**Background**

Table tennis players who train alone need a partner that serves one ball after another. This ball launcher stands on the table at the far end and serves to a player at the other end. It is for homes and small clubs, and is put away after use.

The maker is an injection moulder of small household goods. Its moulds may have slides, but no unscrewing cores. Assembly is by hand, with screwdrivers and an arbor press.

**Goals**

- Hold at least 100 balls, and let the user see how many are left.
- Serve up to 60 balls a minute, at an adjustable rate.
- Reach a ball speed of 10 m/s, and clear the net with a level shot at that speed.
- Give topspin, backspin and sidespin, each adjustable.
- Set the launch angle by hand from 15° down to 25° up.
- Spread balls by itself over 1.3 m of the far end line.
- Let the player set rate, spread, speed and spin from 3 m away.
- Come apart without tools into units that each fit a 350 mm cube.

**Constraints**

- Balls: 40 mm, up to 40.6 mm, 2.7 g.
- Table: 2.74 × 1.525 m, net 152.5 mm high. The machine's feet stand wholly on the table, without a clamp.
- Size with the head level: at most 600 mm long, 310 mm wide and 350 mm high, without the controls.
- Mass: at most 3.2 kg without balls and mains adapter.
- Supply: a stock mains adapter, 12 V and 3 A (36 W), with a 5.5 × 2.1 mm plug.
- A jammed ball, or a hand that pushes the head aside, must do no damage.
- Indoor use.
- Volume: 20,000 a year.
- Works cost: about €45 without the adapter.

---

### What one serve asks for

A 2.7 g ball at 10 m/s carries ½ × 0.0027 × 10² = 0.135 J. At one ball a second that is almost no power. The hard part is to pass this energy on within a few centimetres, with controlled spin.

With the base's rear at the end line, the muzzle is 96 + 381 = 477 mm up the table and the net is 893 mm further. A level ball without spin at 10 m/s falls 39 mm on that way, or about 44 mm with air drag. From a muzzle axis at 231 mm, its underside passes at 167 mm, 14 mm over the net. So the balls must climb from the base to a raised head.

The sweep axis lies 352 mm from the end line, which leaves 2.39 m to the far one. A spread of 1.3 m needs ±15.2°.

### Where the balls wait, and what throws them

| Question | Chosen | Alternative | Why it loses |
|---|---|---|---|
| Ball store | Bowl on a low base, balls pushed up a column | Bowl over the head, fed by gravity | 306 + 177 = 483 mm high, against 350 |
| Throwing | Two driven wheels on a head that rolls | One wheel and a fixed pad | Spin cannot be set apart from speed |
| | | Three wheels | A third motor and drive stage cost money, and rolling the head gives sidespin too |
| Feeding | Pocket wheel under the deck | Rotor that pushes balls straight out of the bowl | The heap presses on the ball that must leave |
| Sweep | Crank on a gearmotor | Servo with position feedback | A crank limits its own swing, though setting its width takes a sensor and a reversing drive too |

The bowl is 275 mm across and holds about 6.8 litres. At 50% filling that is 6.8 × 0.5 / 0.0335 = 101 balls, and about ten more wait in the channel.

The head overhangs the base. I estimate 0.45 kg for the head and 0.6 kg for the column. About the front feet they turn with 0.45 × 241 + 0.6 × 90 = 162 kg·mm, while base and empty bowl hold with about 1.4 × 100 = 140. The column therefore has a foot of its own that reaches to x = 219, just over the table.

### One ball at a time

A three-armed rotor stirs the bowl. Balls drop through an opening in the deck into a ring 42 mm high, where a second layer has no room. A three-pocket wheel pushes them round to a fixed guide and out. The gearmotor's 23 rpm gives 23 × 3 = 69 balls a minute.

Its rated 0.6 N·m gives 0.6 / 0.0475 = 12.6 N at the ball. About ten balls queue up the column and weigh 0.26 N together. Friction in the bends multiplies that; I estimate peaks of 0.42 N·m, still to be tested. The channel is 43 mm wide.

### Two wheels and their grip

The 50 mm wheels stand 88 mm apart, which leaves 38 mm for a 40 mm ball. The soft tyres press with about 11 N over 19 mm of travel. With a friction of 0.7 and a mean load of two thirds, they pass on 2 × 0.7 × 7.3 × 0.019 = 0.19 J, or about 12 m/s. The rims can reach 39 m/s, but grip sets the limit.

Each wheel sits directly on a brushed 365 motor with a 2.3 mm shaft. The ball's load acts 12.9 mm from the bearing: 11 × 12.9 / 1.19 = 119 MPa. Friction, a 40.6 mm ball and the adapter's press fit raise that, so the shaft's fatigue still has to be worked out. At its limit of 1.0 A the motor gives about 7 × 1.0 / 1.2 = 5.8 mN·m, which only restores speed; the wheel's inertia makes the throw.

Unequal speeds give topspin or backspin. Rolling the head up to 90° either way turns that into sidespin. A sprung ball holds the roll every 45°, and a pin stops it before the leads wind up.

### Sweep, tilt and a careless hand

A 7 mm crank, 24 mm behind the sweep axis, swings the head by asin(7/24) = 17°. Its pin is a ball spring plunger in a groove of the yoke. It climbs out at about 12 N, or 12 × 0.007 = 0.084 N·m on a gearbox rated at 0.12. At the muzzle, 125 mm from the axis, that is a push of roughly 1.6 to 3 N. The ball finds the groove again within a turn.

Tilt runs from 20° down to 30° up, and a brass knob clamps it. The head's weight asks for 0.45 × 9.81 × 0.057 = 0.25 N·m. The clamp works on two faces at 10 mm radius, so with a friction of 0.3 it needs 42 N, which fingers give an M3 thread easily.

### Pieces for 20,000 a year

| Pieces | Material | Process | What it asks |
|---|---|---|---|
| Base shell, ball track, pocket wheel, outlet cover, column shell and lid, head shells, motor cans, wheel hubs, control case, floor and knobs | ABS | Injection moulding | Draft, thin ribs, cored bosses |
| Bowl, feed rotor, yoke, barrel | PC, smoked or clear | Injection moulding | Slides for the cheeks and the bore |
| Tyres | TPE | Moulded over the hub | A flange that locks them |
| Crank | Acetal | Injection moulding | Two press fits |
| Bottom cover | Galvanised steel, 1.5 mm | Stamping | One flat blank |
| Feed hub, shaft adapters | Brass | Turning, milled flats | All seats on one axis |
| Thumb screws, tilt knob | Brass | Turning, knurling | |
| Ball spring | Stainless spring steel | Stamping | Two bends |
| Three circuit boards | FR4 | Etched, soldered | |

Without unscrewing cores, threads lie in brass inserts or nuts, or are cut by tapping screws. The cost aim decides the head: its two shells are one moulding, turned half a turn about the barrel, so one mould serves both.

Motors, plungers, potentiometers, plugs, clip bearing and the standard screws are bought.

### Current, cables and controls

A cable costs less than a radio link and needs no battery. It is 3.5 m long with seven cores, and ends in a box with four knobs. The limits are 1.0 A for each wheel, 0.53 A for the feed and 0.17 A for the sweep. Together they make 2 × 1.0 + 0.53 + 0.17 = 2.7 A, which leaves a tenth of the adapter's 3 A for the lamp, the control board and the limits' own error. With the wheels' rated 1.2 A each, a jam while they are being set faster would ask for 3.1 A; at 1.0 A they gain speed a little more slowly. They start first, and the others follow.

A current limit alone would leave a jammed pocket wheel pushing, ready to start against the fingers that free the ball. So the control board reads the feed motor's own voltage in short pauses of its current, which shows at any rate whether it turns. If the driven motor stands for half a second, the board cuts it, and starts it again only once the machine has been switched off and on.

The column's lead plugs into the base's front. Two thin leads loop freely from the column's back to the head. The sweep motor's plug has three ways and does not fit a wheel's header.

### Building it and taking it apart

Motor, hub and pocket wheel go onto the track, and the track goes under the deck. Rotor, base board and bottom cover follow. Adapters are pressed onto bare motors, with an anvil under the shaft. The head is wired, closes round the barrel, and goes into the column before the lid. The control board is plugged in outside its case.

For storage the bowl turns 13° and lifts off. Two thumb screws free the outlet cover, one plug is pulled, and the column lifts out with its head.

### Check against the brief

- Balls: not shown. The sum gives 101 in the smoked bowl, where they can be seen, but the model's heap reaches the rim with 86, or about 96 with the channel's ten. The rim must rise, and a full bowl be counted.
- Ball size: 40.6 mm passes the 43 mm channel and the 42 mm ring; the joint at full tilt is to be tested.
- Standing: met, feet and column foot lie within 315 mm of the end line.
- Rate: not shown. The motor's rated speed gives 69 a minute, so one pocket in eight may stay empty; how many do, and what the cable's voltage drop costs, has to be tested.
- Speed: about 12 m/s by estimate; to be tested.
- Net: not shown at 10 m/s without spin. The sum leaves 14 mm straight ahead and about 10 mm at the ends of the sweep, where the way is longer, but 0.6° of droop takes those 10 mm. The joints' play has to be worked out, and the tilt needs a level mark.
- Spin: all three kinds are provided; amounts to be tested.
- Launch angle: met, 20° down to 30° up.
- Spread: met, 2 × 2.39 × tan 17° = 1.46 m.
- Control from 3 m: partly missed. About 3.2 m of cable lies outside base and box, which reaches 3 m only straight from the base's rear; to pass round the base it must be longer. Rate, speed, topspin and backspin are set there, but the sweep knob changes only the sweep's speed, not its width, and sidespin needs a hand at the head. To set the width, the yoke needs a position sensor, and the sweep motor a drive that reverses only once the yoke has reached the set angle, so that a pin pushed out of its groove still finds it again; the sensor's place, the extra cable cores and their cost have to be worked out. Sidespin from afar would take a fifth motor, so I ask the buyer: may it be set at the head?
- Units: met; the largest is 306 mm high.
- Size: met, 519 × 275 × 306 mm, and about 315 mm high with the head rolled.
- Mass: met by estimate, about 2.85 kg.
- Supply: met, the motors' limits make 2.7 A of the adapter's 3 A, even in a jam while the wheels are being set faster.
- Jam and push: current limits, the feed motor's cut-out and the sprung pin protect the drives; to be tested. A jam gives the feed gearbox 0.6 × 0.53 / 0.4 = 0.8 N·m, above its rated 0.6; its maker has to allow that peak, or the limit must fall.
- Assembly: partly missed. The barrel's heat-set inserts need heat, the motors' leads a soldering iron, the feed hub's set screw a hex key and the panel nuts a spanner, so I ask the buyer whether these may join the screwdrivers and arbor press.
- Cost: not costed, which must be done before release. The shared head shell, brushed motors and the crank serve it; the sweep's sensor and drive add to it.

Of these weak spots, the first and last stay open:

- Dirty balls with a friction of 0.6 or more may jam the feeder, and a ball that falls late may catch at the end of the deck's opening. The control board then cuts the feed motor, and the player has to take the ball out and switch the machine off and on. For such balls the pockets and the opening's end must be reshaped.
- Wheel speeds run open loop.
- The ball spring has no preload.
- The base board's power and feed plugs can be swapped. The trial run shows it, but the adapter then bypasses the 3 A fuse, so the power plug must get three ways too.

The model below still lacks the sweep's sensor with its drive. I won't release it until both are in, the open points above are settled and the buyer has answered.

design.py (build123d, millimetres) builds the pieces and their assembly, and ends with product, the parts list, where each made piece names the folder of its shop programs. Its other words: bodies: what moves as one, the first standing still; joins: how the copies of a body hold; joints: a tree, each at 0 in the pose drawn; after: joints that move first; holds_by: the pair that keeps a setting, or hand, or load; stops: copies that meet at the end of a range; loops: pins that close a linkage; followers: pushed along until they touch; cables: drawn only; order: each copy with the way it comes from, and how far; show: about six seconds of the product at work; comes_out: pulls right out; along: threaded on before the wire is fixed; beside: lies by the product; yearly: how many are made in a year; spec: the ratings, loads, sizes and flows of such a product; turn: leaves its place by turning; aside: pushed off its place meanwhile; drives: what moves each axis; tools: tool points with their payload. Part 1 of 3:

FILE: design.py
"""Table tennis ball launcher: bowl, feeder base, column, two-wheel head and wired control box.

The origin lies on the table under the bowl's axis, and the shot goes along +x.
"""

from functools import cache
from math import acos, asin, atan2, copysign, cos, degrees, dist, hypot, radians, sin, tan

from build123d import *


# Ball and its way
BALL_D = 40  # ITTF ball, 40.6 at most
WAY = 43  # clear width of the channel

# Mouldings
DRAFT = 1.0
RIB_DRAFT = 0.5
PILOT_D, CLEAR_D, RECESS_D = 2.3, 3.3, 6.2  # holes for 2.9 tapping screws
BOSS_D, SLEEVE_D = 6.2, 8.4  # the boss that takes such a screw, and the one that sinks its head
NUT_AF, NUT_T, M3_PITCH = 5.5, 2.4, 0.5  # ISO 4032 M3
SHAFT_EDGE = 0.4  # the lead-in of turned seats and bores

# Bowl
BOWL_WALL = 3
DECK_Z, RIM_Z, RIM_ROUND = 96, 273.5, 1.5
BOWL_LINE = [(74, DECK_Z), (75, 106), (84, 154, 12), (114, 169, 30), (131.5, 198, 15), (135, 261, 50), (137.5, RIM_Z)]
TAB_ANGLES, TAB_W, TAB_H = (80, 200, 320), 14, 5.4  # the neck's tabs in the deck
TAB_LIP_R, TAB_PLAY, BAYONET_TURN = 68.4, 0.25, 13  # their lips turn under the deck, the way the rotor drags the balls

# Base
BASE_WALL = 3
BASE_Z, TIER_Z, NOSE_Z, COLLAR_Z = 1, 62, 94, 104
FRONT_X, REAR_X, REAR_R = 117, -96, 88
TIER_PLAN = [(FRONT_X, -88.5, 14), (FRONT_X, 88.5, 14), (REAR_X, 92, REAR_R), (REAR_X, -92, REAR_R)]
TIER_EDGE, UPPER_R, UPPER_DRAFT, COLLAR_R = 5, 86, 2, 75.2
NOSE_SIDE = [(122, 31.5), (86, 42.5), (40, 73)]
THUMB_X, THUMB_Y, INSERT_D, INSERT_L = 102, 28, 5, 6
COVER_T, COVER_HALF, COVER_R, COVER_EAR_D = 2.2, 27, 87, 9
OUTLET_X, ROOF_RAMP = 91, [(70, DECK_Z - BASE_WALL), (108, 84.5)]  # a rib in shell and cover leads the balls down under the column's hook
SOCKET_Y, SOCKET_Z, SOCKET_D = -52, 38, 12  # the column's lead plugs in here
BOOT_ANGLE, BOOT_Z, BOOT_D = 189, 42, 12.5  # the cable's plugs pass this hole end first
JACK_Z, JACK_D = 45, 8  # 5.5 x 2.1 power socket with an M8 thread
FLOOR_Z, FLOOR_T, FLOOR_GAP = 4, 1.5, 0.5  # the steel bottom cover
FLOOR_PLAN = [(x - copysign(BASE_WALL + FLOOR_GAP, x), y - copysign(BASE_WALL + FLOOR_GAP, y), r - BASE_WALL - FLOOR_GAP) for x, y, r in TIER_PLAN]
FLOOR_SCREWS = [(x, y) for x in (-41, 41) for y in (-41, 41)]  # into posts under the track
FLOOR_POST_D, FLOOR_PILOT_L = 7, 10
VENT_XS, VENT_W, VENT_L = range(-18, 19, 9), 3, 30
FEET = [(x, y) for x, side in ((100, 71), (-58, 52)) for y in (-side, side)]
SILL_Z, WALL_RIB_Y, WALL_RIB_L = 37, 37, 14  # the outlet's lower edge, and the ribs that stiffen the wall beside it
BASE_BOARD, BASE_BOARD_AT = (48, 36), (61, -64, 44)
BASE_BOARD_HOLES = [(-19, 13), (19, -13)]
BOARD_T = 1.6

# Feeder
TRACK_H = 42  # clear height of the ring under the deck
TRACK_WALL, TRACK_Z, TRACK_R, TRACK_TOP, TRACK_END = 3, DECK_Z - BASE_WALL - TRACK_H, 47.5, 89, 110
RAMP_X, RAMP_END_Z, WALL_END_Z = 58, 40.8, 80
EXIT_ANGLE, EXIT_BEND = 28, 60  # the way out of the ring, against the shot's direction, and its bend's radius
MOUND_R, MOUND_Z, MOUND_EDGE, GUIDE_T = 28.8, 64, 3, 2
TRACK_EARS, TRACK_EAR_R = (40, 160, 280), 78.5
DROP_ANGLE, DROP_SPAN, DROP_R, DROP_W = 128, 44, 46.5, 45  # the opening in the deck
DROP_LAND, DROP_RAMP = 0.4, 12  # at its end a ramp lifts the waiting ball back onto the deck
POCKETS, POCKET_WHEEL_R, POCKET_WHEEL_Z = 3, 67.5, (73.5, 92.3)
POCKET_AT, POCKET_R, POCKET_TIP_R, POCKET_FLANK_R = 47, 21.75, 8, 15  # the flank is swept back, so that it pushes the ball along the guide
FEED_MOTOR_D, FEED_MOTOR_OFF, FEED_BOLT_R = 37, 7, 15.5  # JGB37-520 gearmotor: M3 on a circle of 31, and the shaft 7 off its centre
FEED_BOSS, FEED_BOX_L, FEED_CAN, FEED_TAG_X = (12, 6), 26.5, (33, 22.7), 11
FEED_SHAFT_D, FEED_SHAFT_FLAT, FEED_SHAFT_L = 6, 2.5, 21
HUB_STEPS = [(14, 10.5), (12, 22.3), (9.85, 37), (8, 49.7)]  # diameter and height: collar, wheel seat, journal, rotor seat
HUB_Z, HUB_FLATS, HUB_BORE_L, HUB_SET_Z, HUB_TAP_L = 70, (5, 3), 12.5, 5.5, 9
BUSH_BORE, BUSH_D, BUSH_SEAT_Z = 10, 12, DECK_Z + 1  # split clip bearing for a wall of 3
ROTOR_H, ROTOR_CROWN, ROTOR_WALL, ROTOR_BOSS_D, ROTOR_SEAT_L = 15.5, 3, 2, 13, 13  # balls roll off its crowned top
HOOK_AT, HOOK_R, ARM_AT, ARM_R, HOOK_TIP = 44, 23, 34, 36.5, -26  # each arm lies between two arcs
ROTOR_RIBS = [(-68, 40), (-78, -2), (-108, -10), (-118, -52), (-150, -62)]  # from an angle on the hook to an angle on the arm's back
ROTOR_LEAD = 4  # each hook runs so many degrees ahead of its pocket
FEED_PHASE = 45

# Column
COLUMN_WALL, COLUMN_DRAFT, LID_GAP = 2.8, 0.6, 0.15
STEM_REAR, STEM_FRONT, THROAT_R, THROAT_X = 166, 228, 48, (125, 164)
BOX_FRONT, BOX_Z, TOP_Z = 261, 189, 297.5
BEND_X, BEND_Z = STEM_REAR - THROAT_R, NOSE_Z + THROAT_R
WAY_R, TOP_BEND_R, GROOVE_R, GROOVE_BENDS = 80, 55, 78, (85, 72)
AXIS_Z, YOKE_H = 231, 25.5  # the barrel's axis, and half the yoke's height
BOX_HALF, BOX_TAPER, FOOT_HALF, FOOT_TAPER = 32.5, 0.08, 31, 0.055  # half widths, and how they fall off along x
TOP_BEVEL, CHIN_BEVEL, FOOT_BEVEL = (259, 0.25), (205, 0.28), (35, 0.27)  # where each begins, and its slope
GROOVE_FLOOR, GROOVE_SLOPE, GROOVE_FLAT = 23.9, 20, (1.5, 9)  # the floor's half width at the outlet and up the stem
WINDOW_Z = (AXIS_Z - YOKE_H - 0.8, AXIS_Z + YOKE_H + 0.8)
CHANNEL_RIB, CHANNEL_RIB_W = 1.4, 9
COLUMN_SCREWS = [(191, 289.8), (174, 202), (220.5, 104.5), (202, 29), (132.2, 89.1)]
COLUMN_BOLTS = [(250.5, 271), (250, 196)]
COLUMN_SEAT_W, COLUMN_NUT_W = -5, -20  # where lid and shell meet, and where the nuts bear
TONGUE_HALF, TONGUE_Z, HOOK_Z, HOOK_T = 26.2, 88.2, 85, 3.4  # hangs over the base's front wall
SILL_HOOK_Z, SILL_HOOK_T = 33, 3  # a second hook over the outlet's sill
LEAD_D, THIN_LEAD_D, CABLE_D, CORE_D = 3.4, 2.4, 5.4, 1.3
TIE_W, TIE_T = 2.5, 1  # cable ties
LEAD_ANGLE, LEAD_W, EXIT_Z, EXIT_W = 28, 21, 226, 15
JUNCTION, JUNCTION_AT, JUNCTION_HOLES = (38, 26), (198, 10, 264), [(-14, 8), (14, -8)]

# Pan drive
PAN_X, CRANK_X, CRANK_R = 256, 232, 7
PAN_RANGE = degrees(asin(CRANK_R / (PAN_X - CRANK_X)))
PAN_MOTOR_Z, PAN_MOTOR, PAN_SHAFT = AXIS_Z + 36.2, (10, 12, 24), (3, 2, 10)  # N20 gearmotor; its shaft, where the flat begins, and its length
PAN_TAG_Y = 4
PLUNGER, PLUNGER_COLLAR, PLUNGER_BALL, PLUNGER_OUT = (6, 7), (6.5, 1), 5, 1.6  # ball spring plunger GN 614-6: the crank's pin, and the roll's detent
CRANK_T, CRANK_HUB_D, CRANK_EYE_D = 7.5, 7, 9
CRANK_Z = PAN_MOTOR_Z - PAN_SHAFT[1] - CRANK_T
SWEEP_DEPTH, SWEEP_FLANK = 1.2, 45  # the ball drives the lever by a groove; it climbs out at about 12 N, or 0.08 N m on the gearbox, and finds it again within a turn
TRUNNION_D, THRUST_D, THRUST_T, SHELF_T, SHELF_L, PAN_END_PLAY = 4.6, 8, 0.6, 3.5, 8, 0.45

# Clear joint
TILT_X, TILT_RANGE = 284, (-20, 30)
YOKE_HALF, YOKE_WALL = 27.4, 2.4
CHEEK_TIP_R, YOKE_MARK_D, YOKE_MARK_AT = 5.5, 5.5, (20, 18)
ROOF_RIB_X = (-13, 17.5)  # keeps the ball under the barrel's upper lip
LEVER_L, LEVER_HALF, HEEL_L, HEEL_HALF = 34, 17, 5, 4.5  # pushed by hand, the lever stops on the column's side just past the sweep
LOCK_R = 10  # the brass knob stands this far behind the pivot
EAR_R, EAR_Y = 16, (21.7, 25.1)
BARREL_X, BARREL_R, RING_R = (4, 23.6), 24.6, 27.2
RINGS, RING_FLANK, RING_FLAT = [(9.6, 12.3), (19.3, 23.6)], 0.25, 0.5
LIP_LS, LIP_HALF, PAD_L, PAD_HALF = (5, 3), 6, 2.4, 7  # the lips that lead the ball in, and the pad that stops the tilt
TILT_INSERT, TILT_FLANGE = (4, 2.6), (5.5, 0.5)  # flanged M3 inserts, set from inside the ears
CHANNEL_Y, CHANNEL_RAMP = 22.4, 7  # the channel in each ear that sinks their flanges
DETENT_X, DETENT_DEPTH, DETENT_FLANK, DETENT_STEP, DETENT_PRELOAD = 21.6, 0.6, 35, 45, 0.2
DETENT_Z = RING_R - DETENT_DEPTH + PLUNGER_OUT - DETENT_PRELOAD  # the face of the plunger's collar
ROLL_RANGE, STOP_X, STOP_END, PIN_D = 90, 15.3, 33, 4
LEAF_T, LEAF_W, LEAF_BEND_R, LEAF_HOLE_D = 0.15, 7, 1, 4.1  # holds back the next ball
LEAF_LEGS, LEAF_ANGLES = (8, 24, 4), (14, -37)

# Head, from the tilt axis
HEAD_WALL, HEAD_HALF, HEAD_EDGE = 2.4, 15.5, 3.5
HOUSING_X, HOUSING_H, HOUSING_R = (28, 87), 74.5, 26
WHEEL_X, WHEEL_Z = 57.5, 44  # leaves 38 between the soft tyres, which grip a ball with about 11 N
HEAD_COLLAR_X, HEAD_COLLAR_R, TUBE_R, BORE_R = (7, 26), 30, 25, 22.3
MUZZLE_X, MUZZLE_R = (93.5, 97), 27
HEAD_RIBS, HEAD_RIB_R, HEAD_RIB_OFF = (31.5, 41, 74, 83.5), 38, 6.5
HEAD_EAR_H, HEAD_EAR_HALF, HEAD_EAR_R = 46.5, 11, 13
HEAD_SCREWS = [(15.3, 36, 6), (90.8, 27, 6)]  # place, and the height of the head's seat
CAN_D, CAN_L, CAN_WALL, CAN_EAR, CAN_EAR_L, HOOD_ANGLE = 32, 42.5, 1.9, 19.3, 35, 50
CAN_SEAM, CAN_STEP, HOOD, HOOD_SLOT = 26.5, 0.3, (6, 24, 40), (29, 38)
MOTOR_D, MOTOR_L, MOTOR_PILOT_D, MOTOR_BOLT_R, MOTOR_SHAFT = 27.7, 32.6, 10, 8, (2.3, 11)  # 365 motor
MOTOR_BOSS_L = 2.6
MOTOR_VENT_R, MOTOR_VENT_D = 9.5, 4  # each wheel draws air through its motor
WHEEL_D, WHEEL_W, WHEEL_RIM_D = 50, 15, 36
ADAPTER_STEPS, ADAPTER_FLAT, ADAPTER_TAP_L = [(9, 4.8), (7, 16.8)], 2.8, 5
ADAPTER_LEAD_IN, ADAPTER_BORE, ADAPTER_DRILL = (2.4, 2), (2.28, 7.2), (2.2, 7.7)  # diameter and depth

# Brass screws: head diameter and length, neck diameter and length, thread, its pitch and length
THUMB_SCREW = (10, 10, 6.5, 4.5, 4, 0.7, 8)
TILT_KNOB = (12, 11, 6.4, 4.5, 3, 0.5, 6)

# Control box
CASE_L, CASE_W, CASE_H, CASE_WALL, CASE_HOLLOW, CASE_CORNER = 124, 61, 36, 3, 7, 4
PANEL_RIM, PANEL_DEPTH = 2.5, 0.7
KNOB_XS, KNOB_Y = [24 * (k - 1.5) for k in range(4)], 1
KNOB_D, KNOB_TOP_D, KNOB_H, KNOB_SEAT_L, KNOB_FLUTES, KNOB_SWING = 19, 15.5, 17, 5, 16, 150
KNOB_CAP_H, KNOB_STEP = 2.5, 0.5
POT_SHAFT_D, POT_TEETH, POT_KNURL_L, POT_LUG = 6, 18, 12.5, (4.4, -0.5)  # 9 mm potentiometer: its split T18 shaft and its lugs
LAMP_AT, CASE_BOOT_Z, HANGER = (-44, -15), 25, (36, 5, 28)
CONTROL_BOARD, CONTROL_BOARD_Y, CONTROL_BOARD_Z = (113, 45), 3, 13
CASE_SCREWS = [(x, y) for x in (-52, 52) for y in (-15, 21)]
HANK_LOOPS, HANK_AT, HANK_TIE = 5, (-20, -112), (4 * CABLE_D, 3 * CABLE_D)
CASE_PLACE = Pos(159, -110, 25.2) * Rot(0, 0, 15) * Rot(0, 24, 0)

# JST XH plugs and headers, pitch 2.5: pins, place on the board and turn
PLUG_H = 9.8
BASE_PLUGS = {"cable": (7, 3, 12, 0), "column": (4, 6.75, -12, 0), "feed": (2, -9, -12, 0), "power": (2, -18.5, -3, 90)}
JUNCTION_PLUGS = {"riser": (4, -0.5, -8, 0), "pan": (3, 12, 8, 180), "upper": (2, 0, 8, 180), "lower": (2, -14, -6, 270)}
CONTROL_PLUG = (7, 50, 0, 90)

SIDE = Plane.XZ  # sketches seen from the right; w runs out of them, to -y

# The balls as they lie in the bowl: those that others shut in, and those that lie free on top.
BURIED = [
    (-19.3, 12.4, 151.7), (-0.9, -23.1, 151.8), (20.7, 10.6, 151.9), (-53.3, -28, 152.1), (52.7, -29.2, 152.2), (0.6, 60.2, 152.2), (38.2, 46.6, 152.7),
    (-59.3, 11.6, 153.2), (-24.3, -55.5, 153.9), (19.2, -57.6, 154.5), (-37.4, 48, 155.1), (60.5, 9.8, 156.4), (51.8, -60.3, 177.5), (68.7, 42.3, 178.2),
    (-5.5, -81, 178.4), (-55.4, -60.1, 178.7), (-16.8, 83, 180.1), (-81.3, -27.7, 180.7), (26, -23, 181.4), (-87.9, 11.8, 182.1), (-55, 71.1, 182.7),
    (-39.4, -6.5, 182.9), (55.7, 79.3, 186.4), (96, 14.2, 186.5), (87.1, -43.8, 186.8), (-1.5, 5.6, 186.9), (37, 19.6, 187.3), (-13.2, -36.6, 187.4),
    (-53.2, 30.9, 187.7), (31.5, -93.2, 187.7), (-15.1, 43.2, 188), (22.5, 56.9, 188), (19.8, 96.9, 188.7), (64.9, -10.7, 190.6), (-87.8, 50.4, 192.7),
    (-40.2, -93.9, 193.9), (18.4, -57.5, 200.2), (-87.8, -61.2, 202.1), (74.5, -79, 204.6), (97, 49.4, 205.6), (-41.5, 100.6, 206.2), (-0.2, -108.9, 206.6),
    (-108.1, -13.5, 206.8), (107.6, -17.2, 208.5), (-46.7, -35.7, 209.3), (53.6, -41.9, 213), (67.3, 22.2, 213.3), (-20.3, -65.6, 214), (-70.1, -3.5, 214.5),
    (10.9, 30.5, 215.7), (-28.1, 17.9, 216.1), (-74.8, 79.9, 216.4), (-37.6, 59.5, 216.8), (-106.6, 25.1, 217.3), (31.7, -6.3, 217.3), (-4.3, 109.4, 218.1),
    (1, 69.7, 219.2), (-7, -15.8, 221), (75.6, 79.5, 221.1), (44.6, 54.2, 221.3), (42.1, 101.3, 221.7), (-66.5, -87.5, 223.4), (46.4, -99.6, 224.3),
    (-68.6, 35.3, 224.4), (96.7, -52.3, 224.7), (108.6, 18, 227.6), (74.7, -13, 230.9), (-31.6, -105.6, 231.2), (12, -80.7, 232.2), (21, -40.1, 236.2),
    (63.9, -68, 241.6), (81.3, 46, 242.3), (-47.4, -58, 242.5),
]
TOPMOST = [
    (-46.6, 87.7, 243.7), (-97.2, -3.3, 243.9), (-4.8, 13.4, 248.3), (14.4, 92.5, 249.2), (-37.8, 37, 249.9), (17.1, 50, 250.1), (-14.9, -37.5, 253.7),
    (42.9, -12.5, 255.2), (-18, -79.9, 258.7), (84, -38.7, 260.1), (87.1, 10.9, 260.6), (37.2, -89.7, 262),
]
HEAP = sorted(BURIED + TOPMOST, key=lambda at: at[2])


# Features that many pieces share

def polar(r, angle, centre=(0, 0)):
    return centre[0] + r * cos(radians(angle)), centre[1] + r * sin(radians(angle))


def outline(corners, inset=0):
    """A face through corners (u, v) or (u, v, radius)."""
    with BuildSketch() as sketch:
        Polygon(*[c[:2] for c in corners], align=None)
        for u, v, radius in (c for c in corners if len(c) > 2):
            fillet(sketch.vertices().sort_by_distance((u, v, 0))[0], radius)
        if inset:
            offset(amount=-inset, kind=Kind.INTERSECTION)
    return sketch.face()


def rect(u0, u1, v0, v1, radius=0):
    return outline([(u, v, radius) if radius else (u, v) for u, v in ((u0, v0), (u1, v0), (u1, v1), (u0, v1))])


def disc(d, at=(0, 0), flat=None):
    """A circle, or a D whose flat stands so far from the centre."""
    with BuildSketch() as sketch:
        Circle(d / 2)
        if flat is not None:
            split(bisect_by=Plane.YZ.offset(flat), keep=Keep.BOTTOM)
    return Pos(at) * sketch.face()


def prism(face, start, end, angle=0, on=Plane.XY, true_at=None):
    """A face extruded from start to end. It narrows on the way by the draft angle, and has its true size at start or at true_at."""
    way = on.z_dir * (1 if end > start else -1)
    with BuildPart() as part:
        extrude(on.offset(start) * face, abs(end - start), dir=way)
        if angle:
            sides = part.faces().filter_by(lambda f: abs(f.normal_at().dot(way)) < 0.5)
            draft(sides, Plane(on.offset(start if true_at is None else true_at).origin, z_dir=way), angle)
    return part.solid()


def post(at, d, start, end, angle=RIB_DRAFT, on=Plane.XY):
    """A round boss or core pin that has the diameter d at its free end."""
    root = d + 2 * abs(end - start) * tan(radians(angle))
    plane = Plane(on.from_local_coords((*at, start)), z_dir=on.z_dir * (1 if end > start else -1))
    return Solid.make_cone(root / 2, d / 2, abs(end - start), plane) if angle else Solid.make_cylinder(d / 2, abs(end - start), plane)


def pilot(at, mouth, floor, on=Plane.XY):
    """The cored hole of a tapping screw; it has its size half way down."""
    return post(at, PILOT_D - abs(floor - mouth) * tan(radians(RIB_DRAFT)), mouth, floor, on=on)


def rib(face, start, end, on=Plane.XY):
    """A drafted rib that has the face's size at its free end."""
    return prism(face, start, end, RIB_DRAFT, on, true_at=end)


def cut(*solids):
    add(list(solids), mode=Mode.SUBTRACT)


def keep(solid):
    add(solid, mode=Mode.INTERSECT)


def turned(line):
    """A solid about z from its half outline (radius, z) or (radius, z, fillet)."""
    with BuildPart() as part:
        revolve(Plane.XZ * outline(line), Axis.Z)
    return part.solid()


def stepped(steps, edge=SHAFT_EDGE):
    """The half outline of a shaft with steps (diameter, height), each with a chamfer."""
    line, z = [(0, 0), (steps[0][0] / 2, 0)], 0
    for k, (d, top) in enumerate(steps):
        line += [(d / 2, z)] * (k > 0) + [(d / 2, top - edge), (d / 2 - edge, top)]
        z = top
    return line + [(0, z)]


def drilled(d, start, end):
    """A hole along z that ends in a drill's point of 118 degrees."""
    point = d / 2 / tan(radians(59)) * (1 if end > start else -1)
    return turned([(0, start), (d / 2, start), (d / 2, end), (0, end + point)])


def countersunk(d, start, way):
    """The cone of 90 degrees that a spot drill leaves at a hole's mouth."""
    return turned([(0, start), (d / 2, start), (0, start + way * d / 2)])


def vee(surface, depth, flank):
    """The section of a groove in which a plunger's ball lies so deep under the surface, on flanks of that slope."""
    r, slope = PLUNGER_BALL / 2, tan(radians(flank))
    apex, floor, top = surface - depth + r - r / cos(radians(flank)), surface - depth - 0.25, surface + 0.5
    return outline([(way * (v - apex) / slope, v) for way, v in ((1, floor), (1, top), (-1, top), (-1, floor))])


def facing(at, way, x_dir=None):
    return Plane(at, x_dir=x_dir, z_dir=way).location


# Bowl

@cache
def bowl_body(inset):
    (r0, z0), (r1, z1) = BOWL_LINE[0], BOWL_LINE[-1]
    line = [(-10, z0 - 20), (r0 - 2, z0 - 20), *BOWL_LINE[1:-1], (r1 + 4, z1 + 20), (-10, z1 + 20)]
    with BuildPart() as body:
        with BuildSketch(Plane.XZ):
            add(outline(line, inset))
            split(bisect_by=Plane.YZ)
        revolve(axis=Axis.Z)
    return body.solid()


def tab_slot(angle):
    """A keyhole in the deck: the tab's lip goes through its wide end, and the turn ends at its narrow one."""
    outer, half = BOWL_LINE[0][0], TAB_W / 2 + TAB_PLAY
    with BuildSketch() as sketch:
        for inner, end in ((TAB_LIP_R - TAB_PLAY, -BAYONET_TURN), (outer - BOWL_WALL - 0.4 - TAB_PLAY, 0)):
            ends = Rot(0, 0, -BAYONET_TURN) * rect(0, 2 * outer, -half, outer) & Rot(0, 0, end) * rect(0, 2 * outer, -outer, half)
            add((disc(2 * (outer + TAB_PLAY)) - disc(2 * inner)) & ends)
    return Rot(0, 0, angle) * sketch.face()


def make_bowl():
    tip, lip, neck = DECK_Z - TAB_H, DECK_Z - BASE_WALL - TAB_PLAY, BOWL_LINE[0][0] - BOWL_WALL
    with BuildPart() as bowl:
        add(bowl_body(0))
        cut(bowl_body(BOWL_WALL))
        split(bisect_by=Plane.XY.offset(RIM_Z), keep=Keep.BOTTOM)
        fillet(bowl.edges().group_by(Axis.Z)[-1].sort_by(SortBy.RADIUS)[0], RIM_ROUND)
        # The neck's wall runs on as three tabs, each with a bayonet lip
        split(bisect_by=Plane.XY.offset(tip))
        add(turned([(TAB_LIP_R, tip), (neck + 1, tip), (neck + 1, lip), (TAB_LIP_R + 0.1, lip)]))
        with BuildSketch(Plane.XY.offset(DECK_Z)):
            Circle(UPPER_R + 10)
            with PolarLocations(neck, len(TAB_ANGLES), TAB_ANGLES[0]):
                Rectangle(12, TAB_W, mode=Mode.SUBTRACT)
        extrude(amount=-TAB_H, taper=-DRAFT, mode=Mode.SUBTRACT)
    return bowl.part


# Base

def front_x(z):
    """Where the base's drafted front face stands at that height."""
    return FRONT_X - (z - BASE_Z) * tan(radians(DRAFT))


def cover_plan(play=0):
    with BuildSketch() as sketch:
        add(rect(COVER_R / 2, front_x(NOSE_Z) + 20 * play, -COVER_HALF - play, COVER_HALF + play))
        Circle(COVER_R - play, mode=Mode.SUBTRACT)
        with Locations((THUMB_X, THUMB_Y), (THUMB_X, -THUMB_Y)):
            Circle(COVER_EAR_D / 2 + play)
    return sketch.face()


@cache
def base_body(inset):
    """The two tiers, the collar round the deck and the nose that leads to the column."""
    low, plan = BASE_Z - 5 * bool(inset), outline(TIER_PLAN, inset)
    with BuildPart() as collar:
        add(prism(disc(2 * (UPPER_R - inset)), TIER_Z - 10, COLLAR_Z - inset, UPPER_DRAFT, true_at=TIER_Z))
        fillet(collar.edges().group_by(Axis.Z)[-1], 5 - inset)
        cut(post((0, 0), 2 * (COLLAR_R + inset) - 1, COLLAR_Z + 5, DECK_Z - inset, 4))
        if not inset:
            fillet(collar.edges().filter_by(GeomType.CIRCLE).group_by(Axis.Z)[-1].sort_by(SortBy.RADIUS)[0], 2)
    with BuildPart() as nose:
        with BuildSketch() as sketch:
            with BuildLine():
                left, right = ThreePointArc(*NOSE_SIDE), ThreePointArc(*[(x, -y) for x, y in NOSE_SIDE])
                Line(left @ 0, right @ 0)
                Line(left @ 1, right @ 1)
            make_face()
            if inset:
                offset(amount=-inset, kind=Kind.INTERSECTION)
        add(prism(sketch.face(), TIER_Z - 8, NOSE_Z - inset, DRAFT, true_at=TIER_Z))
        if not inset:
            fillet(nose.edges().filter_by(GeomType.CIRCLE).group_by(Axis.Z)[-1], 1.5)
        keep(prism(plan, low, COLLAR_Z, DRAFT, true_at=BASE_Z))
        cut(post((0, 0), 2 * COLLAR_R + 8, 0, COLLAR_Z, 0))
    with BuildPart() as body:
        add(prism(plan, low, TIER_Z - inset, DRAFT, true_at=BASE_Z))
        fillet(body.edges().group_by(Axis.Z)[-1], TIER_EDGE - inset)
        add(collar.part)
        add(nose.part)
    return body.solid()


def outlet_openings():
    """The ball's way through the front wall, and the wider slot over it for the column's tongue."""
    half = WAY / 2 + 0.5
    return [prism(rect(front_x(SILL_Z) - BASE_WALL - 0.3, FRONT_X + 5, -half, half), NOSE_Z + 5, SILL_Z, 1.5, true_at=SILL_Z),
            prism(rect(OUTLET_X, FRONT_X + 5, -half, half), NOSE_Z + 5, TONGUE_Z - 0.5, DRAFT, true_at=TONGUE_Z),
            prism(rect(THUMB_X + 6.5, FRONT_X + 5, -TONGUE_HALF - 0.3, TONGUE_HALF + 0.3), NOSE_Z + 5, TONGUE_Z, DRAFT, true_at=TONGUE_Z)]


def rear_wall(angle, z):
    """A plane on the outside of the rounded rear wall; its normal points out."""
    centre = (REAR_X + REAR_R, 0) if angle == 180 else outline(TIER_PLAN).edges().filter_by(GeomType.CIRCLE).filter_by(lambda e: e.radius > REAR_R - 1).sort_by(Axis.Y)[0].arc_center
    return Plane((*polar(REAR_R - FRONT_X + front_x(z), angle, tuple(centre)), z), x_dir=(*polar(1, angle + 90), 0), z_dir=(*polar(1, angle), 0))


def base_ports():
    """Plane and diameter of the holes for the column's socket, the power socket and the cable's boot."""
    socket = Plane((front_x(SOCKET_Z), SOCKET_Y, SOCKET_Z), x_dir=(0, 1, 0), z_dir=(1, 0, 0))
    boot = Plane(rear_wall(BOOT_ANGLE, BOOT_Z).offset(-BASE_WALL / 2).origin, z_dir=(-1, 0, 0)).offset(BASE_WALL / 2)
    return [(socket, SOCKET_D + 0.3), (rear_wall(180, JACK_Z), JACK_D + 0.3), (boot, BOOT_D + 0.1)]


def base_board_screws():
    return [(BASE_BOARD_AT[0] + x, BASE_BOARD_AT[1] - y) for x, y in BASE_BOARD_HOLES]


def drop_ramp():
    low, r = DECK_Z - BASE_WALL + DROP_LAND, DROP_W / 2
    slope = (DECK_Z - low) / DROP_RAMP
    cone = turned([(0, low - slope), (r - 1, low - slope), (r + DROP_RAMP + 1, DECK_Z + slope), (0, DECK_Z + slope)])
    return Pos(polar(DROP_R, DROP_ANGLE + DROP_SPAN / 2)) * cone & post((0, 0), 2 * (DROP_R + r) - 2, low - 1, DECK_Z + 1, DRAFT)


def roof_rib(start, end, root):
    """It follows the middle of the ball's way out of the ring, and falls with the track's floor."""
    (x0, z0), (x1, z1) = ROOF_RAMP
    plan = outline(exit_line(-0.6) + exit_line(0.6)[::-1]) & rect(start, end, -WAY, WAY)
    side = outline([(x0 - 5, z0), *ROOF_RAMP, (x1 + 5, z1), (x1 + 5, root), (x0 - 5, root)])
    return (rib(plan.face(), root, z1) & prism(side, -WAY, WAY, on=SIDE)).solid()


def make_base_shell():
    roof, seat = TIER_Z - BASE_WALL, NOSE_Z - COVER_T
    thumbs = [(THUMB_X, y) for y in (-THUMB_Y, THUMB_Y)]
    with BuildPart() as shell:
        add(base_body(0))
        cut(base_body(BASE_WALL))
        # Seat of the outlet cover, with the bosses for the inserts
        add(prism(rect(UPPER_R - 1.8, front_x(NOSE_Z) - 1, -COVER_HALF - 2.4, COVER_HALF + 2.4), NOSE_Z - 1, seat - 2, DRAFT))
        add(roof_rib(ROOF_RAMP[0][0], OUTLET_X + 1, COLLAR_Z - 1) & base_body(BASE_WALL / 2))
        add([post(at, INSERT_D + 5.6, NOSE_Z - 1.5, seat - INSERT_L - 0.6) for at in thumbs])
        cut(prism(cover_plan(0.2), seat, NOSE_Z + 1), *[post(at, INSERT_D, NOSE_Z, seat - 10, 0) for at in thumbs])
        cut(*outlet_openings())
        # Two ribs stiffen the wall beside the outlet, and stand on the bottom cover
        for y in (-WALL_RIB_Y, WALL_RIB_Y):
            add(rib(rect(FRONT_X - 2.5 - WALL_RIB_L, FRONT_X - 2.5, y - 0.6, y + 0.6), roof + 1, FLOOR_Z + FLOOR_T))
        # Deck: the rotor's bush, the opening through which balls drop, and the slots for the bowl
        add(post((0, 0), BUSH_D + 5, DECK_Z - 1, BUSH_SEAT_Z))
        cut(post((0, 0), BUSH_D, DECK_Z - 5, COLLAR_Z, 0), post((0, 0), BUSH_D + 2, DECK_Z - 5, BUSH_SEAT_Z - BASE_WALL))
        with BuildSketch(Plane.XY.offset(DECK_Z)):
            with BuildLine(mode=Mode.PRIVATE):
                arc = CenterArc((0, 0), DROP_R, DROP_ANGLE - DROP_SPAN / 2, DROP_SPAN)
            SlotArc(arc, DROP_W)
            add([tab_slot(a) for a in TAB_ANGLES])
        extrude(amount=-BASE_WALL, mode=Mode.SUBTRACT)
        cut(drop_ramp())
        # Bosses for the track and the board
        for at in (polar(TRACK_EAR_R, a) for a in TRACK_EARS):
            add(post(at, BOSS_D + 1.4, COLLAR_Z - 2.2, TRACK_TOP))
            cut(pilot(at, TRACK_TOP, COLLAR_Z - 3))
        for at in base_board_screws():
            add(post(at, BOSS_D, roof + 0.5, BASE_BOARD_AT[2]))
            cut(pilot(at, BASE_BOARD_AT[2], roof))
        cut(*[post((0, 0), d, -BASE_WALL - 2, 2, 0, plane) for plane, d in base_ports()])
    return shell.part


def make_bottom_cover():
    with BuildPart() as cover:
        with BuildSketch():
            add(outline(FLOOR_PLAN))
            with Locations(*FLOOR_SCREWS):
                Circle(CLEAR_D / 2, mode=Mode.SUBTRACT)
            # Vents under the feed motor
            with Locations(*[(x, 0) for x in VENT_XS]):
                SlotCenterToCenter(VENT_L, VENT_W, 90, mode=Mode.SUBTRACT)
        extrude(amount=FLOOR_T, dir=(0, 0, 1))
    return cover.part


def make_outlet_cover():
    with BuildPart() as cover:
        extrude(cover_plan(), COVER_T, dir=(0, 0, 1))
        with Locations((THUMB_X, THUMB_Y), (THUMB_X, -THUMB_Y)):
            Hole(2.25)
        add(Pos(0, 0, COVER_T - NOSE_Z) * roof_rib(OUTLET_X + 0.5, ROOF_RAMP[1][0], NOSE_Z - 1))
    return cover.part


def exit_line(side, end=FRONT_X + 10):
    """Corners of a line that runs so far left of the ball's way from the ring to the outlet."""
    x, y = polar(TRACK_R - side, EXIT_ANGLE - 90)
    return [(x, y), (x + (side - y) / tan(radians(EXIT_ANGLE)), side, EXIT_BEND + side), (end, side)]


@cache
def track_room(wall):
    """The ring and the way out of it, grown by wall; its floor ramps down to the outlet."""
    half = WAY / 2 + wall
    with BuildSketch() as plan:
        Circle(TRACK_R + half)
        add(outline(exit_line(0.1 - half) + exit_line(half)[::-1]))
    slope = (TRACK_Z - RAMP_END_Z) / (TRACK_END - RAMP_X)
    side = [(-90, TRACK_Z - wall), (RAMP_X, TRACK_Z - wall), (RAMP_X + 70, TRACK_Z - wall - 70 * slope), (RAMP_X + 70, 110), (-90, 110)]
    with BuildPart() as room:
        add(prism(plan.face(), TRACK_TOP + 5, 25, RIB_DRAFT, true_at=TRACK_Z))
        keep(prism(outline(side), -90, 90, on=SIDE))
    return room.solid()


def track_side(drop=0, reach=0):
    """The track seen from the side: its walls fall toward the outlet."""
    corners = [(-150, 0), (TRACK_END - 1.4 + reach, 0), (TRACK_END + reach, WALL_END_Z - drop), (RAMP_X - 2, TRACK_TOP - drop), (-150, TRACK_TOP - drop)]
    return prism(outline(corners), -150, 150, on=SIDE)


def mound(inset):
    with BuildPart() as body:
        add(post((0, 0), 2 * (MOUND_R - inset), TRACK_Z - 1 - 3 * bool(inset), MOUND_Z - inset, DRAFT))
        if inset < MOUND_EDGE:
            fillet(body.edges().group_by(Axis.Z)[-1], MOUND_EDGE - inset)
    return body.solid()


def post_well(at, wider=0):
    return post(at, FLOOR_POST_D - 3.2 + wider, TRACK_Z + 0.5, FLOOR_Z + FLOOR_T + FLOOR_PILOT_L + 1.6 - wider / 2)


def make_ball_track():
    under, sole = TRACK_Z - TRACK_WALL, FLOOR_Z + FLOOR_T
    with BuildPart() as track:
        add(track_room(TRACK_WALL))
        for angle in TRACK_EARS:
            ear = rect(TRACK_R + WAY / 2, TRACK_EAR_R + 3, -4.5, 4.5, 2.5)
            add(prism(Rot(0, 0, angle) * ear, TRACK_TOP, TRACK_TOP - TRACK_WALL))
        cut(track_room(0))
        keep(track_side())
        # The mound houses the motor; the low guide strips each ball from the pocket wheel
        add(mound(0))
        guide = outline(exit_line(WAY / 2 + 0.3) + exit_line(WAY / 2 + 0.3 + GUIDE_T)[::-1]) & disc(2 * TRACK_R + WAY + 2)
        add(rib(guide.face(), TRACK_Z - 1, POCKET_WHEEL_Z[0] - 1))
        cut(mound(TRACK_WALL))
        cut(post((0, 0), FEED_BOSS[0] + 0.2, under, MOUND_Z, 0), *[post(at, 3.4, under, MOUND_Z, 0) for at in FEED_BOLTS])
        cut(*[post(polar(TRACK_EAR_R, a), CLEAR_D, TRACK_TOP - 5, TRACK_TOP, 0) for a in TRACK_EARS])
        # Hollow posts reach down to the bottom cover
        for at in FLOOR_SCREWS:
            add(post(at, FLOOR_POST_D, under + 0.5, sole))
            cut(pilot(at, sole, sole + FLOOR_PILOT_L), post_well(at))
    return track.part


def bearing(a, b):
    """The direction from a to b, in degrees."""
    return degrees(atan2(b[1] - a[1], b[0] - a[0]))


def spread(r1, r2, apart):
    """The angle between two points at those radii that lie so far apart."""
    return degrees(acos((r1**2 + r2**2 - apart**2) / (2 * r1 * r2)))


def pocket_wheel_body(inset):
    """Each pocket is a seat between two arcs that run out into the rim: the swept flank behind, a short tip ahead."""
    height, pitch = POCKET_WHEEL_Z[1] - POCKET_WHEEL_Z[0], 360 / POCKETS
    lag, lead = [spread(POCKET_AT, POCKET_WHEEL_R - r, POCKET_R + r) for r in (POCKET_FLANK_R, POCKET_TIP_R)]
    with BuildSketch() as plan:
        with BuildLine():
            for turn in (k * pitch for k in range(POCKETS)):
                seat, flank, tip = polar(POCKET_AT, turn), polar(POCKET_WHEEL_R - POCKET_FLANK_R, turn - lag), polar(POCKET_WHEEL_R - POCKET_TIP_R, turn + lead)
                CenterArc(flank, POCKET_FLANK_R - inset, turn - lag, (bearing(flank, seat) - turn + lag) % 360)
                CenterArc(seat, POCKET_R + inset, bearing(seat, tip), (bearing(seat, flank) - bearing(seat, tip)) % 360)
                CenterArc(tip, POCKET_TIP_R - inset, bearing(tip, seat), (turn + lead - bearing(tip, seat)) % 360)
                CenterArc((0, 0), POCKET_WHEEL_R - inset, turn + lead, pitch - lag - lead)
        make_face()
    return prism(plan.face(), -bool(inset), height - inset, DRAFT, true_at=0)


def make_pocket_wheel():
    height, seat, d = POCKET_WHEEL_Z[1] - POCKET_WHEEL_Z[0], HUB_Z + HUB_STEPS[0][1] - POCKET_WHEEL_Z[0], HUB_STEPS[1][0]
    with BuildPart() as wheel:
        add(pocket_wheel_body(0))
        fillet(wheel.edges().group_by(Axis.Z)[-1], 1.5)
        cut(pocket_wheel_body(2.5))
        add(post((0, 0), d + 5, height - 1, seat))
        web = rib(rect(d / 2 + 1, POCKET_WHEEL_R - 1.5, -0.6, 0.6), height - 1, seat + 3)
        add([Rot(0, 0, (k + 0.5) * 360 / POCKETS) * web for k in range(POCKETS)])
        cut(prism(disc(d + 0.2, flat=HUB_FLATS[0] + 0.1), seat, height, RIB_DRAFT, true_at=height))
    return wheel.part


def make_feed_hub():
    top = HUB_STEPS[-1][1]
    with BuildPart() as hub:
        add(turned(stepped(HUB_STEPS)))
        for flat, (_, start), (_, end) in zip(HUB_FLATS, HUB_STEPS[::2], HUB_STEPS[1::2]):
            cut(prism(rect(flat, 10, -10, 10), start, end))
        cut(drilled(FEED_SHAFT_D, 0, HUB_BORE_L), drilled(2.5, top, top - HUB_TAP_L - 2), post((0, 0), 3, top, top - HUB_TAP_L, 0))
        cut(countersunk(FEED_SHAFT_D + 2 * SHAFT_EDGE, 0, 1), countersunk(3.4, top, -1))
        cut(post((0, HUB_SET_Z), 3, 0, 10, 0, Plane.YZ))
    return hub.part


def rotor_arcs(k):
    """The centres of an arm's hook and of its back."""
    turn = ROTOR_LEAD + k * 360 / POCKETS
    return polar(HOOK_AT, turn), polar(ARM_AT, turn - 360 / POCKETS + spread(HOOK_AT, ARM_AT, HOOK_R + ARM_R))


def rotor_plan(inset=0, tip=HOOK_TIP):
    """Three hooked arms: each arm's back runs on into the hook of the next."""
    with BuildSketch() as plan:
        with BuildLine():
            for k in range(POCKETS):
                (before, _), (hook, arm), (_, after) = [rotor_arcs(k + step) for step in (-1, 0, 1)]
                point = bearing((0, 0), hook) + tip
                start, end = bearing(arm, before), bearing(arm, polar(HOOK_R + inset, point, hook))
                back = CenterArc(arm, ARM_R - inset, start, (end - start) % 360)
                inner = CenterArc(hook, HOOK_R + inset, point, -((point - bearing(hook, after)) % 360))
                Line(back @ 1, inner @ 0)
        make_face()
    return plan.face()


def rotor_body(inset, tip=HOOK_TIP):
    """Open below, with a flat top round the screw and a shallow cone outside it."""
    top, reach = ROTOR_H - inset, ARM_AT + ARM_R + 1
    crown = turned([(0, -2), (reach, -2), (reach, top - ROTOR_CROWN), (ROTOR_BOSS_D / 2 - 2, top), (0, top)])
    return (prism(rotor_plan(inset, tip), -bool(inset), ROTOR_H + 1, 0.75, true_at=0) & crown).solid()


def make_feed_rotor():
    d, (hook, arm) = HUB_STEPS[3][0], rotor_arcs(0)
    with BuildPart() as ribs:
        for on_hook, on_back in ROTOR_RIBS:
            start, end = polar(HOOK_R, on_hook, hook), polar(ARM_R, on_back - 60, arm)
            web = rib(Pos(start) * Rot(0, 0, bearing(start, end)) * rect(0, dist(start, end), -0.55, 0.55), ROTOR_H, 1)
            add([Rot(0, 0, k * 360 / POCKETS) * web for k in range(POCKETS)])
        keep(rotor_body(ROTOR_WALL / 2, HOOK_TIP - 6))
    with BuildPart() as rotor:
        add(rotor_body(0))
        cut(rotor_body(ROTOR_WALL, HOOK_TIP - 12))
        add(ribs.part)
        add(post((0, 0), ROTOR_BOSS_D - 0.6, ROTOR_H - 1, 0))
        cut(prism(disc(d + 0.2, flat=HUB_FLATS[1] + 0.1), 0, ROTOR_SEAT_L, RIB_DRAFT, true_at=ROTOR_SEAT_L), post((0, 0), 3.4, 0, ROTOR_H, 0))
    return rotor.part


def brass_screw(head_d, head_l, neck_d, neck_l, d, pitch, length):
    """A knurled head, a neck that bears at z = 0, and a thread behind a relief."""
    # The knurl is rolled on the lathe and drawn smooth
    top, root, relief = neck_l + head_l, d / 2 - 0.7 * pitch, 2 * pitch
    return turned([(0, -length), (root, -length), (d / 2, 0.7 * pitch - length), (d / 2, -relief), (root, -relief), (root, 0), (neck_d / 2, 0), (neck_d / 2, neck_l),
                   (head_d / 2 - 0.5, neck_l), (head_d / 2, neck_l + 0.5), (head_d / 2, top - 0.8), (head_d / 2 - 0.8, top), (0, top)])


def make_thumb_screw():
    with BuildPart() as screw:
        add(brass_screw(*THUMB_SCREW))
    return screw.part


def make_tilt_knob():
    with BuildPart() as knob:
        add(brass_screw(*TILT_KNOB))
    return knob.part


# Column

def box_half(x):
    return BOX_HALF - BOX_TAPER * (BOX_FRONT - x)


def foot_half(x):
    return FOOT_HALF - FOOT_TAPER * (x - FRONT_X)


def throat_half(x):
    """Half the width along the throat, which narrows from the foot to the box."""
    start, end = THROAT_X
    if x < start or x > end:
        return foot_half(x) if x < start else box_half(x)
    return foot_half(start) + (box_half(end) - foot_half(start)) * (x - start) / (end - start)


def groove():
    """The groove that follows the ball's way up each side; its floor guides the ball inside."""
    low, stem = BEND_Z - GROOVE_R, BEND_X + GROOVE_R
    edge = lambda way, bend: [(FRONT_X - 12, low - way * GROOVE_FLAT[0]), (stem + way * GROOVE_FLAT[1], low - way * GROOVE_FLAT[0], bend),
                              (stem + way * GROOVE_FLAT[1], AXIS_Z - way * GROOVE_FLAT[1], TOP_BEND_R - way * GROOVE_FLAT[1]), (BOX_FRONT, AXIS_Z - way * GROOVE_FLAT[1])]
    with BuildPart() as tool:
        add(prism(outline(edge(1, GROOVE_BENDS[0]) + edge(-1, GROOVE_BENDS[1])[::-1]), -GROOVE_FLOOR, -BOX_HALF, GROOVE_SLOPE - 90, SIDE))
        split(bisect_by=Plane((BEND_X + 10, GROOVE_FLOOR, 0), z_dir=(1, 0.8, 0)))
    return tool.solid()


@cache
def left_flank():
    """All that lies right of the column's faceted left side."""
    rear, front, far = FRONT_X - 45, BOX_FRONT + 35, -80
    plan = lambda half, *xs: outline([(rear, far), *[(x, half(x)) for x in (rear, *xs, front)], (front, far)])
    bevel = lambda half, taper, z, slope: Plane((FRONT_X, half(FRONT_X), z), z_dir=(taper, 1, slope))
    low, stem, top = BEND_Z - GROOVE_R, BEND_X + GROOVE_R, CHIN_BEVEL[0] + 2
    inside = prism(outline([(rear - 5, low), (stem, low, GROOVE_R), (stem, top + 5), (rear - 5, top + 5)]), -90, 90, on=SIDE)
    with BuildPart() as box:
        add(prism(plan(box_half), BOX_Z - 20, TOP_Z + 35))
        split(bisect_by=bevel(box_half, -BOX_TAPER, *TOP_BEVEL), keep=Keep.BOTTOM)
        split(bisect_by=bevel(box_half, -BOX_TAPER, CHIN_BEVEL[0], -CHIN_BEVEL[1]), keep=Keep.BOTTOM)
    with BuildPart() as throat:
        add(prism(plan(throat_half, *THROAT_X), 0, top))
        keep(inside)
    with BuildPart() as flank:
        add(prism(plan(foot_half), -35, top))
        split(bisect_by=bevel(foot_half, FOOT_TAPER, FOOT_BEVEL[0], -FOOT_BEVEL[1]), keep=Keep.BOTTOM)
        cut(inside)
        add(throat.part)
        cut(groove())
        add(box.part)
    return flank.solid()


def flank(side, inset=0):
    """All that lies inside the left (1) or the right (-1) side, less inset."""
    right = left_flank().mirror(Plane.XZ)
    return Pos(0, -side * inset, 0) * (right.mirror(Plane.XZ) if side > 0 else right)

def column_plan(inset=0):
    sole, back = 0.25, 0.4
    corners = [(front_x(0) + back, sole), (219, sole), (STEM_FRONT, 24), (STEM_FRONT, BOX_Z, 25), (BOX_FRONT, BOX_Z), (BOX_FRONT, TOP_Z), (184, TOP_Z), (STEM_REAR, 252),
               (STEM_REAR, NOSE_Z, THROAT_R), (front_x(NOSE_Z) + back, NOSE_Z)]
    return outline(corners, inset)


def column_prism(inset=0):
    return prism(column_plan(inset), 45, -45, COLUMN_DRAFT, SIDE, true_at=0)


def way_band(near, far, x0, x1):
    """The strip between two offsets from the ball's way, from x0 to x1; offsets count toward the foot and the front."""
    line = lambda o: [(FRONT_X - 10, BEND_Z - WAY_R - o), (BEND_X + WAY_R + o, BEND_Z - WAY_R - o, WAY_R + o), (BEND_X + WAY_R + o, AXIS_Z - o, TOP_BEND_R - o), (BOX_FRONT, AXIS_Z - o)]
    return (outline(line(near) + line(far)[::-1]) & rect(x0, x1, 0, TOP_Z)).face()


def side_guide():
    """A rib on each side wall leads the ball through the upper bend."""
    return way_band(-0.7, 0.7, BEND_X + WAY_R + 8, PAN_X - 12)


def column_notches():
    """Open toward the lid: the ball's way in, the window, and the ways of the leads."""
    notch = lambda face, w: prism(face, 45, w, DRAFT, SIDE, true_at=w)
    low = BEND_Z - WAY_R - WAY / 2
    lead = Pos(polar(THROAT_R + 1, LEAD_ANGLE - 90, (BEND_X, BEND_Z))) * Rot(0, 0, LEAD_ANGLE) * rect(-LEAD_D / 2 - 0.3, LEAD_D / 2 + 0.3, -2.5, 3)
    window = prism(rect(BOX_FRONT - COLUMN_WALL - 0.9, BOX_FRONT + 3, *WINDOW_Z), 45, 1.8 - BOX_HALF, RIB_DRAFT, SIDE, true_at=0)
    return [prism(rect(FRONT_X - 8, FRONT_X + 3.4, low - 0.4, low + WAY), 45, -WAY / 2 - 0.5, RIB_DRAFT, SIDE, true_at=0), window,
            notch(lead, LEAD_W - LEAD_D / 2 - 0.3), notch(rect(STEM_REAR - 2, STEM_REAR + 3.4, EXIT_Z - THIN_LEAD_D - 0.3, EXIT_Z + THIN_LEAD_D + 0.3), EXIT_W - THIN_LEAD_D)]


def shelves():
    """Heights of the two bearings of the pan axis."""
    under, over = AXIS_Z - YOKE_H - THRUST_T, AXIS_Z + YOKE_H + THRUST_T + PAN_END_PLAY
    return [(under - SHELF_T, under), (over, over + SHELF_T)]


def junction_screws():
    return [(JUNCTION_AT[0] + u, JUNCTION_AT[2] + v) for u, v in JUNCTION_HOLES]


def pilot_floor(x, z):
    """A pilot hole ends short of the column's left side, under the top bevel too."""
    return min(GROOVE_FLOOR - 3, box_half(x) - TOP_BEVEL[1] * max(0, z - TOP_BEVEL[0]) - 2)


def hook_plan(top, under, end, thickness):
    """It reaches over the base's front wall and down behind it."""
    inside = front_x(under) - BASE_WALL - 0.2
    return outline([(FRONT_X + 0.5, under), (inside, under), (inside, end), (inside - thickness, end), (inside - thickness, top), (FRONT_X + 0.5, top)])


def tongue_plan():
    """The upper hook carries the column, and lies under the outlet cover."""
    return hook_plan(NOSE_Z - COVER_T, TONGUE_Z, HOOK_Z, HOOK_T)


def sill_hook_plan():
    """The lower hook keeps the foot from swinging out, and bridges the ball's way over the wall."""
    return hook_plan(RAMP_END_Z, SILL_Z + 0.3, SILL_HOOK_Z, SILL_HOOK_T)


def make_column_shell():
    root, half, slot = -40, WAY / 2, TRUNNION_D / 2 + 0.1
    deep, wide, tall = PAN_MOTOR
    left, right = CRANK_X - deep / 2 - 0.1, CRANK_X + deep / 2 + 0.1
    with BuildPart() as room:
        add(column_prism(COLUMN_WALL))
        keep(flank(1, COLUMN_WALL))
    with BuildPart() as shell:
        add(column_prism())
        cut(room.part)
        # Ribs of the ball channel; the leads run behind the rear one
        add([rib(way_band(half + 0.1, half + 0.1 + CHANNEL_RIB, FRONT_X + 1, PAN_X - 12), root, CHANNEL_RIB_W, SIDE),
             rib(way_band(-half - 0.1 - CHANNEL_RIB, -half - 0.1, BEND_X + 22, PAN_X - 16), root, CHANNEL_RIB_W, SIDE), rib(side_guide(), root, -half, SIDE)])
        # Bearings of the pan axis
        for z0, z1 in shelves():
            add(prism(rect(PAN_X - SHELF_L, BOX_FRONT - 1.2, z0, z1), root, 4, RIB_DRAFT, SIDE, true_at=-THRUST_D / 2))
            cut(rib(rect(PAN_X - slot, PAN_X + slot, z0 - 1, z1 + 1), 45, 0, SIDE), post((PAN_X, 0), 2 * slot, z0 - 1, z1 + 1, 0))
        # Pocket of the pan motor; two ribs bear on the edges of its end cap, and leave its bearing and both tags free
        for x0, x1 in ((left - 1.4, left), (right, right + 1.4)):
            add(prism(rect(x0, x1, PAN_MOTOR_Z - 0.8, PAN_MOTOR_Z + tall - 3), root, wide / 2 - 1, RIB_DRAFT, SIDE, true_at=-wide / 2))
        for x in (left + 0.2, right - 1.7):
            add(prism(rect(x, x + 1.5, PAN_MOTOR_Z + tall + 0.1, TOP_Z - 1), root, 2, RIB_DRAFT, SIDE, true_at=-wide / 2))
        add(prism(rect(left - 1, right + 1, PAN_MOTOR_Z - 1.4, PAN_MOTOR_Z), root, -2.5, RIB_DRAFT, SIDE, true_at=-wide / 2))
        add([rib(rect(left - 1, right + 1, z, z + 1.3), root, -wide / 2, SIDE) for z in (PAN_MOTOR_Z + 5, PAN_MOTOR_Z + 17)])
        # Bosses for the lid and the junction board
        bosses = [(at, COLUMN_SEAT_W) for at in COLUMN_SCREWS] + [(at, -JUNCTION_AT[1]) for at in junction_screws()]
        add([post(at, BOSS_D - 0.4, root, w, on=SIDE) for at, w in bosses])
        add([post(at, BOSS_D + 0.4, root, COLUMN_SEAT_W, on=SIDE) for at in COLUMN_BOLTS] + [post(at, SLEEVE_D + 1, root, COLUMN_NUT_W + 2, on=SIDE) for at in COLUMN_BOLTS])
        keep(flank(1))
        keep(flank(-1))
        cut(*[pilot(at, w, -pilot_floor(*at), SIDE) for at, w in bosses])
        for at in COLUMN_BOLTS:
            pocket = Pos(at) * outline([polar((NUT_AF + 0.1) / 2 / cos(radians(30)), a) for a in range(0, 360, 60)])
            cut(post(at, CLEAR_D - 0.1, COLUMN_SEAT_W + 1, COLUMN_NUT_W - 1, on=SIDE), rib(pocket, root, COLUMN_NUT_W, SIDE))
        add(prism(sill_hook_plan(), half, -half, RIB_DRAFT, SIDE))
        cut(*column_notches())
        add(prism(tongue_plan(), TONGUE_HALF, -TONGUE_HALF, RIB_DRAFT, SIDE))
    return shell.part


def make_column_lid():
    root, slot, inlet = 40, TRUNNION_D / 2, BEND_Z - WAY_R
    with BuildPart() as lid:
        add(prism(column_plan(COLUMN_WALL + LID_GAP - 0.2), 10, root, on=SIDE))
        # A tab fills the shell's notch beside the ball's way in
        add(prism(rect(FRONT_X, FRONT_X + 6, inlet - WAY / 2, inlet + WAY / 2 - 0.2), 10, root, on=SIDE))
        cut(flank(-1, COLUMN_WALL))
        add([post(at, SLEEVE_D - 0.3, root, COLUMN_SEAT_W, on=SIDE) for at in COLUMN_SCREWS + COLUMN_BOLTS])
        # Fingers shut the two bearings and the motor's pocket
        for z0, z1 in shelves():
            add(rib(rect(PAN_X - slot + 0.2, PAN_X + slot - 0.7, z0 + 0.5, z1 - 0.5), root, slot + 0.1, SIDE))
        add(rib(rect(CRANK_X - 0.8, CRANK_X + 0.8, PAN_MOTOR_Z + 2, PAN_MOTOR_Z + 18), root, PAN_MOTOR[1] / 2, SIDE))
        add(rib(side_guide(), root, WAY / 2, SIDE))
        keep(flank(-1))
        for at in COLUMN_SCREWS + COLUMN_BOLTS:
            cut(post(at, RECESS_D - 0.4, root, COLUMN_SEAT_W + 2, on=SIDE), post(at, CLEAR_D, root, COLUMN_SEAT_W, 0, SIDE))
    return lid.part


def make_crank():
    """Its pin is a ball plunger, whose spring also keeps it against the end of the motor's flat."""
    eye = (-CRANK_R, 0)
    with BuildPart() as crank:
        add([prism(disc(CRANK_HUB_D), 0, CRANK_T, DRAFT), prism(disc(CRANK_EYE_D, eye), 0, CRANK_T, DRAFT), prism(rect(-CRANK_R, 0, -3, 3), 0, CRANK_T, DRAFT)])
        cut(prism(disc(PAN_SHAFT[0] - 0.06, flat=0.97), 0, CRANK_T), post(eye, PLUNGER[0] - 0.1, 0, CRANK_T, 0))
        cut(Pos(eye) * countersunk(PLUNGER[0] + 0.2, 0, 1))
    return crank.part


# Clear joint

def yoke_box(inset, start, end):
    """The yoke's tube along x; its inside widens toward the front."""
    return prism(rect(inset - YOKE_HALF, YOKE_HALF - inset, inset - YOKE_H, YOKE_H - inset), start, end, RIB_DRAFT, Plane.YZ, true_at=0)


def cheek_holes(side):
    """The pivot's hole, and on the left the slot for the tilt knob, a little longer than the range."""
    pivot = (TILT_X - PAN_X, 0)
    with BuildSketch() as holes:
        with Locations(pivot):
            Circle(1.6)
        if side > 0:
            with BuildLine(mode=Mode.PRIVATE):
                arc = CenterArc(pivot, LOCK_R, 180 + TILT_RANGE[0] - 2, TILT_RANGE[1] - TILT_RANGE[0] + 4)
            SlotArc(arc, 3.2)
    return holes.faces()


def lever_groove():
    return prism(vee(YOKE_H, SWEEP_DEPTH, SWEEP_FLANK), -LEVER_L - 1, CRANK_X - PAN_X + CRANK_R + PLUNGER_BALL / 2 + 0.5, on=Plane.YZ)


def tilt_stop(z):
    """Where the barrel's back meets the yoke's roof or floor at that end of the tilt."""
    angle = radians(TILT_RANGE[z > 0])
    return TILT_X - PAN_X + (BARREL_X[0] - z * sin(angle)) / cos(angle), z
